**Three-way pickup toggle switch for electric guitars**

**Who needs it**
- Guitar builders and repairers who fit a pickup selector into thin bodies.
- The player picks the neck pickup, both, or the bridge pickup with one flick.

**Goals**
- Three positions that hold by themselves. The tip leans at least 15° each way, so that the choice can be seen.
- 1 to 4 N at the tip to move it: light for one finger, safe from a brushing sleeve.
- 20,000 changes of position.
- Survives a 50 N knock on the tip at either end of its travel.

**Fits into**
- A pocket 55 mm long, 22 mm wide and 25 mm deep behind the panel.
- A 12.7 mm hole in panels 2 to 4.5 mm thick.
- M12 x 1 panel nuts and M3.5 x 0.6 switch tips, which customers already stock.
- Mass at most 30 g.

**Electrical**
- Two pickups in, one output, and an earth for the metal that the player can touch.
- Signals up to 5 V and under 1 mA.
- Builders solder the wires by hand, so the insulation must stand a soldering iron.

**Environment**
- Indoors and on stage, with sweaty hands. The pocket is closed by the panel, so no seal is needed.

**Volume and cost**
- 200,000 a year.
- Factory cost at most 5 dollars, assembled.

**Shop and suppliers**
- We make guitar hardware and small switches. We have moulding, turning, milling, grinding, laser cutting, wire forming, presses, die casting, tapping, heat treatment, finishing and manual assembly.
- Our press dies take metal strip only.
- Suppliers offer plating, painting, castings, rubber, springs, electrical parts, standard fasteners, and metal and plastic stock.

The designer's answer:

**What the brief comes down to**

The signal is too weak to burn through a film on the contacts, so they need steady pressure and some wipe. The hard load is the 50 N knock: it drives the lever against its stop. The hard limit is the 25 mm depth.

**Fitting springs into a shallow pocket**

1. **The contact leaves are also the springs.** A coil spring and detent would add pieces and assembly time. Leaves can close the contacts, centre the lever and hold it at both ends, which serves the cost aim.

2. **The leaves lie lengthwise along the panel.** Hung straight down, a 10 mm clamp and 7 mm solder lug leave 8 mm of spring in a 25 mm pocket. The chosen leaf has 21.7 mm from clamp to lever. The same deflection in 8 mm raises the bending stress (21.7/8)² = 7.4 times. Laid across the pocket, clamp and blade need about 35 mm, against 22 mm. So the blades stand on edge, one pair on each side of the lever.

3. **One stamped bracket joins bushing and leaves.** It is 1.52 mm steel with a leg bent down to hold the leaf stack. It weighs about 6.5 g. In 3 mm plate the switch would reach about 31 g, over the limit. A pressed rib stiffens the thinner plate.

**Switching and holding with the same leaf**

4. **Two normally closed contact pairs.** Each pickup feeds an outer leaf; the two inner leaves share the output. At the centre both pairs are closed. Leaning the tip opens one pair.

5. **Outer leaves of 0.61 mm phosphor bronze, 6.6 mm wide.** In plain bending each has 3 × 110,000 × 0.125 / 21.7³ = 4.0 N/mm. The foot moves the lip about 1.75 mm, so the force is at most about 7 N; twisting softens it. The estimate at the tip is 1.2 N or more to throw and up to 2.1 N to return, greased. Stiffness goes with thickness cubed: 0.5 mm strip would give about 0.7 N, too light, and 0.8 mm about 4.7 N, too heavy.

6. **A wide root fillet under the clamp.** Plain bending gives 3 × 110,000 × 0.61 × 1.75 / (2 × 21.7²) = 374 MPa at the clamp. A sharp corner there would multiply it. The R2.2 fillets start 1.8 mm inside the spacer's edge, where the leaf is held.

7. **Inner leaves of 0.3 mm.** They follow the outer contacts for about 0.25 mm before opening, which wipes the faces. At about 1.05 N/mm that is a little over a quarter newton.

8. **A lip that passes under the lever's foot.** Each outer leaf ends in a lip flared by 65°. The foot passes its crest at about 16°. The lip then bears under the rim of the flat sole and pushes the lever on to 20°. The force passes about 2 mm beyond the pivot. Friction works against it on an arm of 9.7 mm, so a coefficient near 0.2 cancels the snap. The foot must be greased, and it is PTFE-filled acetal for when the grease wears thin.

**Taking the knock**

9. **A steel lever on a 2 mm pin.** With 50 N at the very top of the tip, 16 mm above the collar, the M3.5 thread root sees 50 × 16 × 32 / (π × 2.76³) = 388 MPa. The shank, 3.6 mm thick, sees 50 × 20.3 × 32 / (π × 3.6³) = 222 MPa at the stop. Cold-drawn free-cutting steel yields at about 440 MPa.

10. **The stop is inside the bushing.** The shank meets the mouth 4.6 mm along the lever from the pivot. The reaction is 50 × 24.9 / 4.6 = 271 N, leaving 221 N on the pin. Each wall holds about 2 mm of the pin, so bearing pressure is 221 / (2 × 2 × 2) = 28 MPa. The wall at the stop is over 2 mm thick even under the thread.

11. **A die-cast zinc bushing.** The lever needs an oblong, tapered pocket, and the bracket needs a key. Turned brass would need milling for both; casting gives them in one shot, which serves the cost aim. Only the thread and pin hole are cut.

**Keeping the lips at the right height**

12. **Insulating sleeves locate the leaves.** The lip's height decides how far the contact opens. Nylon sleeves 4.4 mm across are tight in 4.3 mm holes in the bracket's leg and the outer leaves. They are 9.8 mm long in a 10.84 mm stack, so the screws squeeze the layers and not the sleeves.

13. **Paper-phenolic spacers, 1.2 mm thick.** A thermoplastic could soften under the soldering iron and loosen the clamp. Phenolic does not melt.

**How each piece is made**

- Bracket: progressive die, with a 1 mm inside bend and a relief beside the leg; tumbled and nickel plated.
- Bushing: die-cast with draft, tumbled, cross-drilled, reamed, threaded and nickel plated.
- Knurled nut: die-cast with its teeth, drilled, tapped and nickel plated.
- Lever: turned from bar, cross-drilled and nickel plated.
- Actuator: PTFE-filled acetal, moulded round the lever's stem, parted on two flats clear of the sliding faces.
- Tip: ABS, cored, moulded and tapped.
- Leaves: stamped from spring-temper strip and nickel plated, in left and right hands.
- Ground lug (brass), washer and nut plate (steel): pierced and blanked, nickel plated. The nut plate is also tapped.
- Spacers: laser-cut, since our dies take no laminate, then tumbled clean.
- Sleeves: moulded nylon, parted along the axis so that the seat needs no draft.

**Bought parts**

- Two M3 x 14 pan head screws, ISO 7045.
- One 2 x 10 dowel pin, ISO 2338.
- Four silver-faced contact rivets, 2.2 mm across.

**Order of assembly**

1. Stake a rivet into each leaf.
2. Press the bushing up into the bracket, its key in the notch.
3. Grease the lever's ball and both sides of the foot. Insert the lever from below and press in the pin.
4. Press the sleeves through the leg.
5. Add the ground lug at the front, then on each side spacer, inner leaf, spacer, outer leaf, spacer.
6. Fit the nut plate and drive the screws from the rear to 0.3 N m, with thread lock.
7. Check follow, gap and continuity in all positions; trim the leaves with a slotted tool.
8. Fit washer, nut and tip.

**Check against the brief**

- Pocket: met. 49.8 mm long, 19 mm wide, 20.6 mm deep, within 55 x 22 x 25 mm.
- Panel: met. The nut clamps 1.8 to 5 mm, against 2 to 4.5 mm asked, and the M12 thread passes the 12.7 mm hole.
- Stock nuts and tips: met, M12 x 1 and M3.5 x 0.6.
- Mass: met, about 25 g of the 30 g allowed.
- Lean: met, 20° each way for at least 15°.
- Three positions that hold: to be tested. They hold greased by estimate; fully dry, a lever with a plain acetal foot would just fail to snap home, and the PTFE-filled foot is untried.
- Force of 1 to 4 N: to be tested. Greased, the estimate is 1.2 to 2.1 N. Dry, plain acetal would miss it, at up to 4.4 N to return, so the actuator is PTFE-filled acetal, which costs more than plain. Its dry force is not worked out, and dirt makes it worse. Before release it must be tested dry as well as greased for holding all three positions and for 1 to 4 N.
- 50 N knock: to be tested. The lever stays below yield in plain bending, 388 MPa at its worst section against 440 MPa, but the thread's notch and the pin's bending are not worked out, and must be before release.
- 20,000 changes: to be tested. Fillet and twist raise the leaf's estimated peak to 416–501 MPa, so strip that is not spring temper may fail early.
- Electrical: to be tested. Separate lugs serve both pickups, the output and the earth, but at the centre the lever is earthed only through its greased pivot. If that path drops out, it needs an earthing spring.
- Soldering: to be tested on first samples. The nylon sleeves beside the lugs melt at about 220 °C; if they soften, they need a more heat-resistant plastic.
- Cost: not costed; it must be priced against the 5 dollars. Leaves as springs, the cast bushing and stamped parts serve it; laser-cut spacers and PTFE-filled acetal work against it.
- Volume of 200,000 a year: not shown. Laser and assembly times have to be worked out.
- Sweaty hands: not shown. The metal in reach is nickel plated, but the plating's thickness is still to be set and tried in sweat.

The weakest point is the open gap, estimated at 0.32 to 0.36 mm on a stiff panel. Scatter in the bends could bring it to 0.12 mm, and trimming recovers little. Check it with the switch mounted, and work out the leaves' bend tolerances before release.

design.py (build123d, millimetres) builds the pieces and their assembly, and ends with product, the parts list, where each made piece names the folder of its shop programs. Its other words: bodies: what moves as one, the first standing still; joins: how the copies of a body hold; joints: a tree, each at 0 in the pose drawn; holds_by: the pair that keeps a setting, or hand, or load; stops: copies that meet at the end of a range; followers: pushed along until they touch; order: each copy with the way it comes from, and how far; show: about six seconds of the product at work; stands: false if it is held, hung or bolted down; mounted: what a wall, door or bench holds; part_of: the larger machine; limbs: a latch, tab or flap that bends as part of its piece; yearly: how many are made in a year; spec: the ratings, loads, sizes and flows of such a product; tolerances: datums, sizes and fits that matter, by piece.

FILE: design.py
"""Right-angle three-way guitar toggle switch. Heights count from the bracket's top face, where the panel lies."""
from math import cos, degrees, radians, sin, tan

from build123d import *


# Stack
STACK_X, STACK_Z = -26.8, -11.7  # its middle
SPACER_W, SPACER_H, SPACER_T, SPACER_R = 10.2, 17.8, 1.2, 0.5
SCREW_D, SCREW_PITCH, SCREW_L, SCREW_SPAN = 3, 0.5, 14, 9.2
SCREW_END, CUP_D, CUP_DEPTH = 0.35, 1.7, 0.2  # a rolled thread's chamfered, hollow end
HEAD_D, HEAD_H, HEAD_R, CROSS_L, CROSS_W, CROSS_DEPTH = 5.6, 2.4, 1.3, 2.8, 0.7, 1.7  # ISO 7045 pan head
SLEEVE_D, SLEEVE_L, SLEEVE_END_D, SLEEVE_LEAD, SLEEVE_BORES = 4.4, 9.8, 4.1, 0.6, (3.3, 3.1)
TIGHT_HOLE, STACK_HOLE = 4.3, 4.5  # the sleeves are tight in the leg and the outer leaves, and so fix the lips' height
PLATE_T, LOBE_D, WAIST_W, PLATE_EDGE = 1.52, 6.8, 4, 0.4  # nut plate
SCREWS = [(0, SCREW_SPAN / 2), (0, -SCREW_SPAN / 2)]

# Bracket
BRACKET_T, BRACKET_R, TAPER, HEEL_R, NOTCH_R = 1.52, 9.5, 35, 4.5, 1
LEG_W, LEG_END, LEG_R, LEG_BEND_R = 10, -20.4, 1, 1
RIB_AT, RIB_L, RIB_W, RIB_H = (-19, -6.2), 7.4, 1.6, 0.5
SEAT_HOLE, KEYWAY_W, KEYWAY_X, KEYWAY_R = 13.2, 2.4, -7.6, 0.5

# Bushing, washer and nut
THREAD_D, THREAD_PITCH, BUSHING_H, THREAD_CHAMFER = 12, 1, 8.4, 0.6  # M12 x 1, for a 12.7 panel hole
THREAD_FROM = 2.2  # the thread's run-out: the nut clamps panels 1.8 to 5 thick
FLANGE_D, FLANGE_T, FLANGE_EDGE = 16, 1.3, 0.3
EJECTOR_D, EJECTOR_X, EJECTOR_DEPTH = 2.9, 5.5, 0.15
SEAT_D, SEAT_H, KEY_W, KEY_X = 12.9, 1.4, 2.3, -7.3  # the seat ends under the bracket's top face, so that the panel lies flat
SPLINES, SPLINE_D, SPLINE_W, SPLINE_LEAD = 12, 13.3, 0.8, 0.3  # crushed as the seat is pressed into the bracket
OPENING, OPENING_R = (6.3, 11.8), 1.2
THROAT, THROAT_D, THROAT_Z = (5.8, 6), 5.3, 4  # where the opening meets the mouth; its rim centres the ball for pinning
STOP_Z, MOUTH_RELIEF = 6.5, 2  # the lever stops where the mouth's wall is thick; above, it opens so many degrees more
WASHER_D, WASHER_BORE, WASHER_T, WASHER_Z = 18.2, 12.2, 0.46, 0.4
NUT_D, NUT_T, NUT_Z, TEETH, GROOVE_W, GROOVE_DEPTH = 15, 2.2, 3, 42, 0.85, 0.4

# Lever, from its pivot
THROW = 20  # degrees each way
PIVOT_Z, PIN_D, PIN_L, PIN_HOLE = 2.8, 2, 10, 1.98  # the pin is pressed into both walls and ends under the thread's root
BALL_D, PIVOT_HOLE, PIVOT_SINK = 5.6, 2.1, 3.4  # countersunk to lead the pin in
SHANK_D, COLLAR_D, COLLAR_T, COLLAR_Z = 3.6, 5, 0.5, 8.9
STUD_D, STUD_PITCH, STUD_L, RUN_OUT, LEAD_IN = 3.5, 0.6, 9, 1, 0.35  # M3.5, the metric tip thread
STEM_D, STEM_Z, STEM_L, ANCHOR_D, ANCHOR_L = 2, -2.8, 5.7, 2.6, 0.8  # the actuator is moulded round the stem and its head
TIP_D, TIP_FOOT_D, TIP_L, TIP_EDGE = 8, 6.5, 16, 0.7
TIP_CORE, TIP_CORE_END, TIP_CORE_L, TIP_TAP_L, TIP_MOUTH, TIP_MOUTH_L = 2.9, 2.6, 13, 10, 3.8, 1.3
HUB_D, HUB_L = 4.1, 4.4
# The actuator's foot passes the crest of a lip at 16 degrees; the lip then bears under its rim and drives it to the stop
CAM_D, CAM_R, CAM_RIM, CAM_FLATS = 6, 0.4, 0.8, 4.6  # a fork on the flats turns the lever's hole to the pin
SOLE_Z = -9.7  # flat, so that only the rim bears

# Leaves: blades, contacts and solder lugs measure from the bend at the root, the ground lug from the stack's middle. Follow and gap are checked on the finished switch, and trimmed with a slotted tool.
OUTER_T, INNER_T, GROUND_T, LEAF_BEND_R, CORNER_R = 0.61, 0.3, 0.3, 2, 0.3
ROOT_W, ROOT_H, ROOT_R, NECK = 10, 16.2, 1, 0.6  # the clamped part
PLAIN_SHOULDER = (ROOT_W / 2, CORNER_R)  # where a neck leaves the root, and the radius there
OUTER_SHOULDER = (3.3, 2.2)  # an outer blade widens into its root between the spacers, with no notch where it bends most
BLADE_W, OUTER_L, OUTER_SET, CONTACT_X = 6.6, 24.7, 2, 15.3
INNER_L, INNER_END_W, INNER_END_R, INNER_SET = 17.3, 2.8, 1.2, 5
TAB_W, TAB_Y, LIP_ANGLE, LIP_R, LIP_L = 7, 4.5, 65, 1.25, 1.5
LUG_W, LUG_EYE, OUTER_LUG_L, OUTER_LUG_ANGLE, INNER_LUG_L, INNER_LUG_ANGLE = 4, 2.1, 6.8, 27, 7.6, 15.5
GROUND_W, GROUND_EYE, GROUND_L = 2.9, 1.6, 12.2
OUTER_FREE, INNER_FREE = 0.5, 0.8  # degrees of preload: each lip presses on the centred actuator with 0.4 N, each contact with 0.27 N

# Contact rivets
CONTACT_D, CONTACT_H, DOME_R, CONTACT_HOLE = 2.2, 1, 5, 1.3  # the 1.2 shank swells to fill the hole
TAIL_D, TAIL_H, WAFFLE_PITCH, WAFFLE_DEPTH = 1.8, 0.3, 0.55, 0.15

# Layers of the stack: the inner face of each, from the middle
CORE_Y = (BRACKET_T + GROUND_T) / 2
INNER_Y = CORE_Y + SPACER_T
OUTER_Y = INNER_Y + INNER_T + SPACER_T
STACK_Y = OUTER_Y + OUTER_T + SPACER_T
SPACER_YS = [CORE_Y, INNER_Y + INNER_T, OUTER_Y + OUTER_T]
DEPTH = SPACER_H / 2 - STACK_Z
FLANGE_Z = -BRACKET_T - FLANGE_T
LEG_BEND_Y = CORE_Y - BRACKET_T - LEG_BEND_R
LEG_L = -LEG_END - BRACKET_T - LEG_BEND_R
STOP_R = (STOP_Z - PIVOT_Z) * tan(radians(THROW)) + SHANK_D / 2 / cos(radians(THROW))
MOUTH_R = STOP_R + (BUSHING_H - STOP_Z) * tan(radians(THROW + MOUTH_RELIEF))
WAIST_R = (WAIST_W**2 + SCREW_SPAN**2 - LOBE_D**2) / (4 * (LOBE_D - WAIST_W))  # tangent to both lobes
BEND_X = ROOT_W / 2 + NECK
BLADE_START = Pos(BEND_X, 0, 0)
LUG_START = Pos(-BEND_X, SCREW_SPAN / 2, 0) * Rot(0, 0, 180)
ON_AXIS = (Align.CENTER, Align.CENTER, Align.MIN)


def outline(corners):
    """A face through corners (x, y), or (x, y, radius) where they are rounded."""
    with BuildSketch() as shape:
        with BuildLine():
            Polyline([corner[:2] for corner in corners], close=True)
        make_face()
        for x, y, radius in (corner for corner in corners if len(corner) == 3):
            fillet(shape.vertices().sort_by_distance((x, y, 0))[0], radius)
    return shape.sketch


def bend_axis(t, angle, radius):
    return Axis((0, 0, t + radius if angle > 0 else -radius), (0, -angle, 0))


def beyond(start, t, angle, radius=LEAF_BEND_R):
    """Where a sheet goes on after a bend: x runs onward and z through the sheet. A positive angle folds up."""
    centre = Pos(bend_axis(t, angle, radius).position)
    return start * centre * Rot(0, -angle, 0) * centre.inverse()


def flange(start, width, shape, t, angle, radius=LEAF_BEND_R):
    """A bend at start, and the flat shape beyond it."""
    with BuildPart() as bent:
        with BuildSketch(Plane.YZ):
            Rectangle(width, t, align=(Align.CENTER, Align.MIN))
        revolve(axis=bend_axis(t, angle, radius), revolution_arc=abs(angle))
        with BuildSketch(beyond(Pos(), t, angle, radius)):
            add(shape)
        extrude(amount=t)
    return start * bent.part


def tongue(length, width, radius):
    return outline([(0, -width / 2), (length, -width / 2, radius), (length, width / 2, radius), (0, width / 2)])


def lug(length, width, eye):
    with BuildSketch() as shape:
        Rectangle(length - width / 2, width, align=(Align.MIN, Align.CENTER))
        with Locations((length - width / 2, 0)):
            Circle(width / 2)
            Circle(eye / 2, mode=Mode.SUBTRACT)
    return shape.sketch


def plate_corners():
    """The bracket's plate beside the bend: heel, foot of the round end, and the relief notch at the end of the taper."""
    left, right, taper = STACK_X - LEG_W / 2, STACK_X + LEG_W / 2, radians(TAPER)
    return (left, -BRACKET_R, HEEL_R), (-BRACKET_R * sin(taper), BRACKET_R * cos(taper)), (right, (BRACKET_R + right * sin(taper)) / cos(taper), NOTCH_R)


def make_bracket():
    heel, tangent, notch = plate_corners()
    with BuildSketch() as leg:
        add(tongue(LEG_L, LEG_W, LEG_R))
        with Locations([(LEG_L + LEG_END - STACK_Z - z, 0) for _, z in SCREWS]):
            Circle(TIGHT_HOLE / 2, mode=Mode.SUBTRACT)
    with BuildPart() as bracket:
        with BuildSketch():
            add(outline([(heel[0], LEG_BEND_Y), heel, (0, -BRACKET_R), tangent, notch, (notch[0], LEG_BEND_Y)]))
            Circle(BRACKET_R)
            Circle(SEAT_HOLE / 2, mode=Mode.SUBTRACT)
            add(tongue(-KEYWAY_X, KEYWAY_W, KEYWAY_R), rotation=180, mode=Mode.SUBTRACT)  # keyway
        extrude(amount=-BRACKET_T)
        add(flange(Pos(STACK_X, LEG_BEND_Y, -BRACKET_T) * Rot(0, 0, 90), LEG_W, leg.sketch, BRACKET_T, -90, LEG_BEND_R))
        for z, mode in ((-BRACKET_T, Mode.ADD), (0, Mode.SUBTRACT)):  # stiffening rib, pressed down
            with BuildSketch(Plane((*RIB_AT, z), (1, 0, 0), (0, 0, -1))):
                SlotOverall(RIB_L + 2 * RIB_H, RIB_W + 2 * RIB_H)
            extrude(amount=RIB_H, taper=45, mode=mode)
    return bracket.part


def make_pocket():
    """The room in the bushing in which the lever swings."""
    with BuildPart() as pocket:
        for z, size in ((FLANGE_Z, OPENING), (THROAT_Z, THROAT)):
            with BuildSketch(Plane.XY.offset(z)):
                RectangleRounded(*size, OPENING_R)
        loft(ruled=True)
    return pocket.part


SEAT_Z = SEAT_H - BRACKET_T
THREADED = [(THREAD_D / 2, SEAT_Z), (THREAD_D / 2, BUSHING_H - THREAD_CHAMFER), (THREAD_D / 2 - THREAD_CHAMFER, BUSHING_H)]


def make_spline():
    with BuildPart() as spline:
        with BuildSketch(Plane.XZ):
            Polygon((THREAD_D / 2, -BRACKET_T), (SPLINE_D / 2, -BRACKET_T), (SPLINE_D / 2, SEAT_Z - SPLINE_LEAD), (SEAT_D / 2, SEAT_Z), (THREAD_D / 2, SEAT_Z), align=None)
        revolve(axis=Axis.Z, revolution_arc=degrees(2 * SPLINE_W / SPLINE_D))
    return spline.part


def make_bushing(neck=THREADED, drilled=True):
    with BuildPart() as bushing:
        with BuildSketch(Plane.XZ):
            add(outline([(0, FLANGE_Z), (FLANGE_D / 2, FLANGE_Z, FLANGE_EDGE), (FLANGE_D / 2, -BRACKET_T), (SEAT_D / 2, -BRACKET_T), (SEAT_D / 2, SEAT_Z), *neck,
                         (MOUTH_R, BUSHING_H), (STOP_R, STOP_Z), (THROAT_D / 2, THROAT_Z), (0, THROAT_Z)]))
        revolve(axis=Axis.Z)
        with PolarLocations(0, SPLINES, -degrees(SPLINE_W / SPLINE_D)):
            add(make_spline())
        with Locations((KEY_X, 0, -BRACKET_T)):  # key
            Box(-KEY_X - THREAD_D / 2, KEY_W, SEAT_H, align=(Align.MIN, Align.CENTER, Align.MIN))
        add(make_pocket(), mode=Mode.SUBTRACT)
        with Locations((EJECTOR_X, 0, FLANGE_Z), (-EJECTOR_X, 0, FLANGE_Z)):  # ejector marks
            Cylinder(EJECTOR_D / 2, EJECTOR_DEPTH, align=ON_AXIS, mode=Mode.SUBTRACT)
        if drilled:
            with Locations((0, 0, PIVOT_Z)):
                Cylinder(PIN_HOLE / 2, FLANGE_D, rotation=(0, 90, 0), mode=Mode.SUBTRACT)
    return bushing.part


def make_washer():
    with BuildPart() as washer:
        with BuildSketch():
            Circle(WASHER_D / 2)
            Circle(WASHER_BORE / 2, mode=Mode.SUBTRACT)
        extrude(amount=WASHER_T)
    return washer.part


def make_nut(bore=THREAD_D):
    with BuildPart() as nut:
        with BuildSketch():
            Circle(NUT_D / 2)
            with PolarLocations(NUT_D / 2, TEETH - 1, 360 / TEETH - 90, 360 - 360 / TEETH):  # one groove is left out for the gate
                Polygon((-GROOVE_DEPTH, 0), (0, -GROOVE_W / 2), (0, GROOVE_W / 2), align=None, mode=Mode.SUBTRACT)
            Circle(bore / 2, mode=Mode.SUBTRACT)
        extrude(amount=NUT_T)
    return nut.part


def make_lever():
    top, bottom, under = COLLAR_Z + STUD_L, STEM_Z - STEM_L, COLLAR_Z - COLLAR_T
    with BuildPart() as lever:
        with BuildSketch(Plane.XZ):
            add(outline([(0, bottom), (ANCHOR_D / 2, bottom), (ANCHOR_D / 2, bottom + ANCHOR_L), (STEM_D / 2, bottom + ANCHOR_L), (STEM_D / 2, STEM_Z),
                         (SHANK_D / 2, STEM_Z), (SHANK_D / 2, under), (COLLAR_D / 2, under), (COLLAR_D / 2, COLLAR_Z), (STUD_D / 2, COLLAR_Z),
                         (STUD_D / 2, top - LEAD_IN), (STUD_D / 2 - LEAD_IN, top), (0, top)]))
            Circle(BALL_D / 2)
            split(bisect_by=Plane.YZ)
        revolve(axis=Axis.Z)
        with Locations(Plane.YZ.offset(BALL_D / 2), (-Plane.YZ).offset(BALL_D / 2)):
            CounterSinkHole(PIVOT_HOLE / 2, PIVOT_SINK / 2, BALL_D / 2, 90)
    return lever.part


def make_actuator():
    with BuildPart() as actuator:
        with BuildSketch(Plane.XZ):
            add(outline([(0, SOLE_Z), (CAM_D / 2, SOLE_Z, CAM_R), (CAM_D / 2, SOLE_Z + CAM_RIM),
                         (HUB_D / 2, STEM_Z - HUB_L), (HUB_D / 2, STEM_Z), (0, STEM_Z)]))
        revolve(axis=Axis.Z)
        Box(CAM_FLATS, 2 * CAM_D, -3 * SOLE_Z, mode=Mode.INTERSECT)
        add(make_lever(), mode=Mode.SUBTRACT)
    return actuator.part


def make_tip(tapped=True):
    rim = TIP_L - TIP_D / 2
    with BuildPart() as tip:
        with BuildSketch(Plane.XZ):
            add(outline([(0, 0), (TIP_FOOT_D / 2, 0, TIP_EDGE), (TIP_D / 2, rim), (0, rim)]))
            with BuildLine():
                RadiusArc((0, TIP_L), (TIP_D / 2, rim), TIP_D / 2)
                Polyline((TIP_D / 2, rim), (0, rim), (0, TIP_L))
            make_face()
        revolve(axis=Axis.Z)
        Cone(TIP_CORE / 2, TIP_CORE_END / 2, TIP_CORE_L, align=ON_AXIS, mode=Mode.SUBTRACT)
        Cylinder(TIP_MOUTH / 2, TIP_MOUTH_L, align=ON_AXIS, mode=Mode.SUBTRACT)
        if tapped:
            Cylinder(STUD_D / 2, TIP_TAP_L, align=ON_AXIS, mode=Mode.SUBTRACT)
    return tip.part


def make_spacer():
    with BuildPart() as spacer:
        with BuildSketch():
            RectangleRounded(SPACER_W, SPACER_H, SPACER_R)
            with Locations(SCREWS):
                Circle(STACK_HOLE / 2, mode=Mode.SUBTRACT)
        extrude(amount=SPACER_T)
    return spacer.part


def root_side(way, y, width, reach, shoulder=PLAIN_SHOULDER):
    """One long side of a leaf's clamped root, right (1) or left (-1), with the neck that leaves it at y and ends in the corners reach."""
    x, radius = way * shoulder[0], shoulder[1]
    return [(x, -way * ROOT_H / 2, ROOT_R), (x, y - way * width / 2, radius), *reach, (x, y + way * width / 2, radius), (x, way * ROOT_H / 2, ROOT_R)]


def neck(way, y, width, shoulder=PLAIN_SHOULDER):
    return root_side(way, y, width, [(way * BEND_X, y - way * width / 2), (way * BEND_X, y + way * width / 2)], shoulder)


def make_leaf(t, hole, shoulder, blade, blade_set, lug_l, lug_angle):
    """Root, blade and solder lug; z points away from the stack's middle."""
    with BuildSketch() as pierced:
        add(blade)
        with Locations((CONTACT_X, 0)):
            Circle(CONTACT_HOLE / 2, mode=Mode.SUBTRACT)
    with BuildPart() as leaf:
        with BuildSketch():
            add(outline(neck(1, 0, BLADE_W, shoulder) + neck(-1, SCREW_SPAN / 2, LUG_W)))
            with Locations(SCREWS):
                Circle(hole / 2, mode=Mode.SUBTRACT)
        extrude(amount=t)
        add(flange(BLADE_START, BLADE_W, pierced.sketch, t, -blade_set))
        add(flange(LUG_START, LUG_W, lug(lug_l, LUG_W, LUG_EYE), t, lug_angle))
    return leaf.part


OUTER_BLADE = beyond(BLADE_START, OUTER_T, -OUTER_SET)
INNER_BLADE = beyond(BLADE_START, INNER_T, -INNER_SET)


def make_front_outer_leaf():
    tab = OUTER_L - TAB_W
    blade = outline([(0, -BLADE_W / 2), (OUTER_L, -BLADE_W / 2, CORNER_R), (OUTER_L, TAB_Y), (tab, TAB_Y), (tab, BLADE_W / 2, CORNER_R), (0, BLADE_W / 2)])
    with BuildPart() as leaf:
        add(make_leaf(OUTER_T, TIGHT_HOLE, OUTER_SHOULDER, blade, OUTER_SET, OUTER_LUG_L, OUTER_LUG_ANGLE))
        add(flange(OUTER_BLADE * Pos(tab + TAB_W / 2, TAB_Y) * Rot(0, 0, 90), TAB_W, tongue(LIP_L, TAB_W, CORNER_R), OUTER_T, LIP_ANGLE, LIP_R))
    return leaf.part


def make_front_inner_leaf():
    blade = outline([(0, -BLADE_W / 2), (INNER_L, -INNER_END_W / 2, INNER_END_R), (INNER_L, INNER_END_W / 2, INNER_END_R), (0, BLADE_W / 2)])
    return make_leaf(INNER_T, STACK_HOLE, PLAIN_SHOULDER, blade, INNER_SET, INNER_LUG_L, -INNER_LUG_ANGLE)


def make_rear_outer_leaf():
    return mirror(make_front_outer_leaf(), Plane.XZ)


def make_rear_inner_leaf():
    return mirror(make_front_inner_leaf(), Plane.XZ)


PLAIN_SIDE = [(ROOT_W / 2, -ROOT_H / 2, ROOT_R), (ROOT_W / 2, ROOT_H / 2, ROOT_R)]


def make_ground_lug():
    with BuildPart() as ground:
        with BuildSketch():
            add(outline(PLAIN_SIDE + neck(-1, -SCREW_SPAN / 2, GROUND_W)))
            with Locations(Pos(-BEND_X, -SCREW_SPAN / 2) * Rot(0, 0, 180)):
                add(lug(GROUND_L - BEND_X, GROUND_W, GROUND_EYE))
            with Locations(SCREWS):
                Circle(STACK_HOLE / 2, mode=Mode.SUBTRACT)
        extrude(amount=GROUND_T)
    return ground.part


def make_nut_plate():
    centre, share = WAIST_W / 2 + WAIST_R, WAIST_R / (WAIST_R + LOBE_D / 2)
    with BuildPart() as plate:
        with BuildSketch():
            Rectangle(2 * centre * (1 - share), SCREW_SPAN * share)
            with Locations((centre, 0), (-centre, 0)):
                Circle(WAIST_R, mode=Mode.SUBTRACT)
            with Locations(SCREWS):
                Circle(LOBE_D / 2)
                Circle(SCREW_D / 2, mode=Mode.SUBTRACT)
        extrude(amount=PLATE_T)
        fillet(plate.faces().sort_by(Axis.Z)[-1].outer_wire().edges(), PLATE_EDGE)  # the die's roll-over
    return plate.part


def make_sleeve():
    with BuildPart() as sleeve:
        Cylinder(SLEEVE_D / 2, SLEEVE_L)
        chamfer(sleeve.edges().filter_by(GeomType.CIRCLE), SLEEVE_LEAD, (SLEEVE_D - SLEEVE_END_D) / 2, reference=sleeve.faces().filter_by(GeomType.CYLINDER)[0])
        Cone(SLEEVE_BORES[0] / 2, SLEEVE_BORES[1] / 2, SLEEVE_L, mode=Mode.SUBTRACT)
    return sleeve.part


def make_screw():
    with BuildPart() as screw:
        with BuildSketch(Plane.XZ):
            add(outline([(0, CUP_DEPTH - SCREW_L), (CUP_D / 2, -SCREW_L), (SCREW_D / 2 - SCREW_END, -SCREW_L), (SCREW_D / 2, SCREW_END - SCREW_L),
                         (SCREW_D / 2, 0), (HEAD_D / 2, 0), (HEAD_D / 2, HEAD_H, HEAD_R), (0, HEAD_H)]))
        revolve(axis=Axis.Z)
        for turn in (0, 90):  # cross recess
            with BuildSketch(Plane.XZ.rotated((0, 0, turn))):
                Polygon((0, HEAD_H - CROSS_DEPTH), (CROSS_L / 2, HEAD_H), (-CROSS_L / 2, HEAD_H), align=None)
            extrude(amount=CROSS_W / 2, both=True, mode=Mode.SUBTRACT)
    return screw.part


def make_pin():
    with BuildPart() as pin:
        Cylinder(PIN_D / 2, PIN_L, align=ON_AXIS)
        chamfer(pin.edges().filter_by(GeomType.CIRCLE), PIN_D / 10)
    return pin.part

def make_contact(grip):
    """A contact rivet, as staked in a leaf of that thickness."""
    tail = -grip - TAIL_H
    with BuildPart() as contact:
        with BuildSketch(Plane.XZ):
            Polygon((0, tail), (TAIL_D / 2, tail), (TAIL_D / 2, -grip), (CONTACT_HOLE / 2, -grip), (CONTACT_HOLE / 2, 0),
                    (CONTACT_D / 2, 0), (CONTACT_D / 2, CONTACT_H), (0, CONTACT_H), align=None)
            with Locations((0, CONTACT_H - DOME_R)):
                Circle(DOME_R, mode=Mode.INTERSECT)  # the domed silver face
        revolve(axis=Axis.Z)
        for turn in (20, 110):  # the waffle punch's imprint
            with BuildSketch(Plane.XZ.rotated((0, 0, turn))):
                with Locations([(k * WAFFLE_PITCH, tail) for k in (-1, 0, 1)]):
                    Polygon((-WAFFLE_DEPTH, 0), (WAFFLE_DEPTH, 0), (0, WAFFLE_DEPTH), align=None)
            extrude(amount=TAIL_D, both=True, mode=Mode.SUBTRACT)
    return contact.part


def layer(side, y, z=0):
    """A place in the stack, y from its middle, on the front (-1) or rear (1) side and facing that way."""
    return Pos(STACK_X, side * y, DEPTH + STACK_Z + z) * Rot(-90 * side, 0, 0)

if __name__ == "__main__":
    panel, pivot = Pos(0, 0, DEPTH), Pos(0, 0, DEPTH + PIVOT_Z)
    spacer, sleeve, screw = make_spacer(), make_sleeve(), make_screw()
    outer_contact = OUTER_BLADE * Pos(CONTACT_X, 0, 0) * Rot(180, 0, 0) * make_contact(OUTER_T)
    inner_contact = INNER_BLADE * Pos(CONTACT_X, 0, INNER_T) * make_contact(INNER_T)
    assembly = Compound(children=[
        panel * make_bracket(),  # Bracket-1
        panel * make_bushing(),  # Bushing-1
        panel * Pos(0, 0, WASHER_Z) * make_washer(),  # Washer-1
        panel * Pos(0, 0, NUT_Z) * make_nut(),  # Knurled nut-1
        pivot * make_lever(),  # Lever-1
        pivot * make_actuator(),  # Actuator-1
        pivot * Pos(0, 0, COLLAR_Z) * make_tip(),  # Tip-1
        pivot * Pos(-PIN_L / 2, 0, 0) * Rot(0, 90, 0) * make_pin(),  # Pivot pin-1
        layer(-1, CORE_Y - GROUND_T) * make_ground_lug(),  # Ground lug-1
        *[layer(side, y) * spacer for side in (-1, 1) for y in SPACER_YS],  # Spacer
        layer(-1, INNER_Y) * make_front_inner_leaf(),  # Front inner leaf-1
        layer(1, INNER_Y) * make_rear_inner_leaf(),  # Rear inner leaf-1
        layer(-1, OUTER_Y) * make_front_outer_leaf(),  # Front outer leaf-1
        layer(1, OUTER_Y) * make_rear_outer_leaf(),  # Rear outer leaf-1
        *[layer(side, INNER_Y) * inner_contact for side in (-1, 1)],  # Inner contact
        *[layer(side, OUTER_Y) * outer_contact for side in (-1, 1)],  # Outer contact
        *[layer(1, 0, z) * sleeve for _, z in SCREWS],  # Sleeve
        *[layer(1, STACK_Y, z) * screw for _, z in SCREWS],  # Stack screw
        layer(-1, STACK_Y) * make_nut_plate(),  # Nut plate-1
    ])


def made(folder, material, finish="nickel", **more):
    return {"folder": folder, "material": material, "finish": finish, **more}


def thread(male, d, pitch, z0, z1, y=0):
    return {"male": male, "d": d, "pitch": pitch, "from": [0, y, z0], "to": [0, y, z1]}


SIDES = [("Front", 1, -1), ("Rear", 2, 1)]  # name, copy number, direction in y
GREASE = "PTFE-thickened synthetic grease, NLGI 2, safe on plastics and contacts: 5 mg on the ball and on each side of the actuator's foot"
RIVET = {"material": "copper, silver-nickel face", "finish": "copper", "grams": 0.045, "set": True}  # two metals, drawn as one

product = {
    "name": "Right-angle three-way guitar toggle switch",
    "yearly": 200000,
    "pieces": {
        "Bracket": made("bracket", "steel DC01"),
        "Bushing": made("bushing", "zinc", threads=[thread(True, THREAD_D, THREAD_PITCH, THREAD_FROM, BUSHING_H)]),
        "Washer": made("washer", "steel DC01"),
        "Knurled nut": made("nut", "zinc", threads=[thread(False, THREAD_D, THREAD_PITCH, 0, NUT_T)]),
        "Lever": made("lever", "free-cutting steel 11SMnPb30", threads=[thread(True, STUD_D, STUD_PITCH, COLLAR_Z + RUN_OUT, COLLAR_Z + STUD_L)]),
        "Actuator": made("actuator", "acetal (POM), PTFE-filled", "black plastic"),
        "Tip": made("tip", "ABS", "black plastic", threads=[thread(False, STUD_D, STUD_PITCH, TIP_MOUTH_L, TIP_TAP_L)]),
        "Ground lug": made("ground_lug", "brass C260"),
        "Spacer": made("spacer", "phenolic laminate", "#bd632b plastic"),
        **{f"{name} {kind} leaf": made(f"{name.lower()}_{kind}_leaf", "phosphor bronze", flexible=True) for name, _, _ in SIDES for kind in ("inner", "outer")},
        "Sleeve": made("sleeve", "PA6", "white plastic"),
        "Nut plate": made("nut_plate", "steel DC01", threads=[thread(False, SCREW_D, SCREW_PITCH, 0, PLATE_T, y) for _, y in SCREWS]),
        "Stack screw": {"bought": f"ISO7045 M{SCREW_D}x{SCREW_L}", "finish": "nickel"},  # tightened to 0.3 N m, with thread lock in the nut plate
        "Pivot pin": {"bought": f"ISO2338 {PIN_D}x{PIN_L}"},
        "Inner contact": {"bought": "silver contact rivet 2.2 x 1, shank 1.2 x 1, 2 A", **RIVET},
        "Outer contact": {"bought": "silver contact rivet 2.2 x 1, shank 1.2 x 1.3, 2 A", **RIVET},
    },
    "bodies": {"frame": ["Bracket-1"], "lever": ["Lever-1", "Actuator-1", "Tip-1"]},
    "joins": [["Bushing-1", "Bracket-1", "press"], ["Pivot pin-1", "Bushing-1", "press"], ["Actuator-1", "Lever-1", "overmould"],
              *[[f"Sleeve-{n}", held, "press"] for n in (1, 2) for held in ("Bracket-1", "Front outer leaf-1", "Rear outer leaf-1")],
              *[[f"{kind.title()} contact-{n}", f"{name} {kind} leaf-1", "stake"] for name, n, _ in SIDES for kind in ("inner", "outer")]],
    "joints": [{"name": "toggle", "type": "hinge", "on": "frame", "moves": "lever", "at": [0, 0, DEPTH + PIVOT_Z], "axis": [1, 0, 0],
                "range": [-THROW, THROW], "holds_by": ["Actuator-1", "Rear outer leaf-1"]}],  # the front leaf holds the other end, and both the centre
    "stops": [{"joint": "toggle", "at": end, "between": ["Lever-1", "Bushing-1"]} for end in (-THROW, THROW)],
    # A blade bends and twists along its length, and the inner blade follows it for 0.25 before the contacts part
    "limbs": [{"name": f"{name} blade", "of": f"{name} outer leaf-1", "box": [[BEND_X, -ROOT_H / 2, -3], [BEND_X + OUTER_L + 1, ROOT_H / 2, 3]],
               "at": [STACK_X + BEND_X, side * (OUTER_Y + OUTER_T / 2), DEPTH + STACK_Z], "axis": [0, 0, side], "range": [0, 5],
               "with": [f"Outer contact-{n}"]} for name, n, side in SIDES],
    "followers": [{"joint": f"{name} blade", "between": [f"{name} blade", "Actuator-1"], "toward": -1} for name, _, _ in SIDES],
    "order": [  # each rivet is staked as it is put in
        {"put": ["Bracket-1"]},
        {"put": ["Bushing-1"], "from": [0, 0, -1], "travel": 30},
        {"group": "lever", "steps": [{"put": ["Lever-1"]}, {"put": ["Actuator-1"], "from": [0, 0, -1], "travel": 10}]},
        {"put": ["@lever"], "from": [0, 0, -1], "travel": 40, "grease": GREASE},
        {"put": ["Pivot pin-1"], "from": [1, 0, 0], "travel": 20},
        {"put": ["Sleeve-1", "Sleeve-2"], "from": [0, 1, 0], "travel": 20},
        {"put": ["Ground lug-1"], "from": [0, -1, 0], "travel": 20},
        *[step for name, n, side in SIDES for k, kind in enumerate(("inner", "outer")) for step in (
            {"put": [f"Spacer-{3 * n - 2 + k}"], "from": [0, side, 0], "travel": 20},
            {"group": f"{name} {kind}", "steps": [
                {"put": [f"{name} {kind} leaf-1"]},
                {"put": [f"{kind.title()} contact-{n}"], "from": [0, side * (1 - 2 * k), 0], "travel": 5}]},
            {"put": [f"@{name} {kind}"], "from": [0, side, 0], "travel": 20})],
        {"put": ["Spacer-3"], "from": [0, -1, 0], "travel": 20},
        {"put": ["Spacer-6"], "from": [0, 1, 0], "travel": 20},
        {"put": ["Nut plate-1"], "from": [0, -1, 0], "travel": 20},
        {"put": ["Stack screw-1", "Stack screw-2"], "from": [0, 1, 0], "travel": 25},
        {"put": ["Washer-1"], "from": [0, 0, 1], "travel": 25},
        {"put": ["Knurled nut-1"], "from": [0, 0, 1], "travel": 25},
        {"put": ["Tip-1"], "from": [0, 0, 1], "travel": 15},
    ],
    "show": [{"move": {"toggle": angle}, "seconds": seconds} for angle, seconds in
             ((THROW, 1), (THROW, 0.7), (0, 0.8), (0, 0.5), (-THROW, 1), (-THROW, 0.7), (0, 1))],
    "tolerances": {"Sleeve": {"features": [{"at": [SLEEVE_D / 2, 0, 0], "size": "h11"}]}},  # so that the thinnest sleeve still fills its holes
    "stands": False,
    "mounted": ["Bushing-1"],
    "part_of": "electric guitar",  # its pickups are soldered to the outer lugs, its output to both inner lugs, its earth to the ground lug
    "spec": {"size": [51, 19, 48], "grams": 25, "volts": 5, "watts": 0.005, "mates": [["Bushing-1", "M12x1"]],
             "work": [{"drive": "toggle", "by": "finger", "out": f"{name} blade", "travel": 3.5} for name, _, _ in SIDES],
             "loads": [{"joint": "toggle", "newtons": 50}]},
}
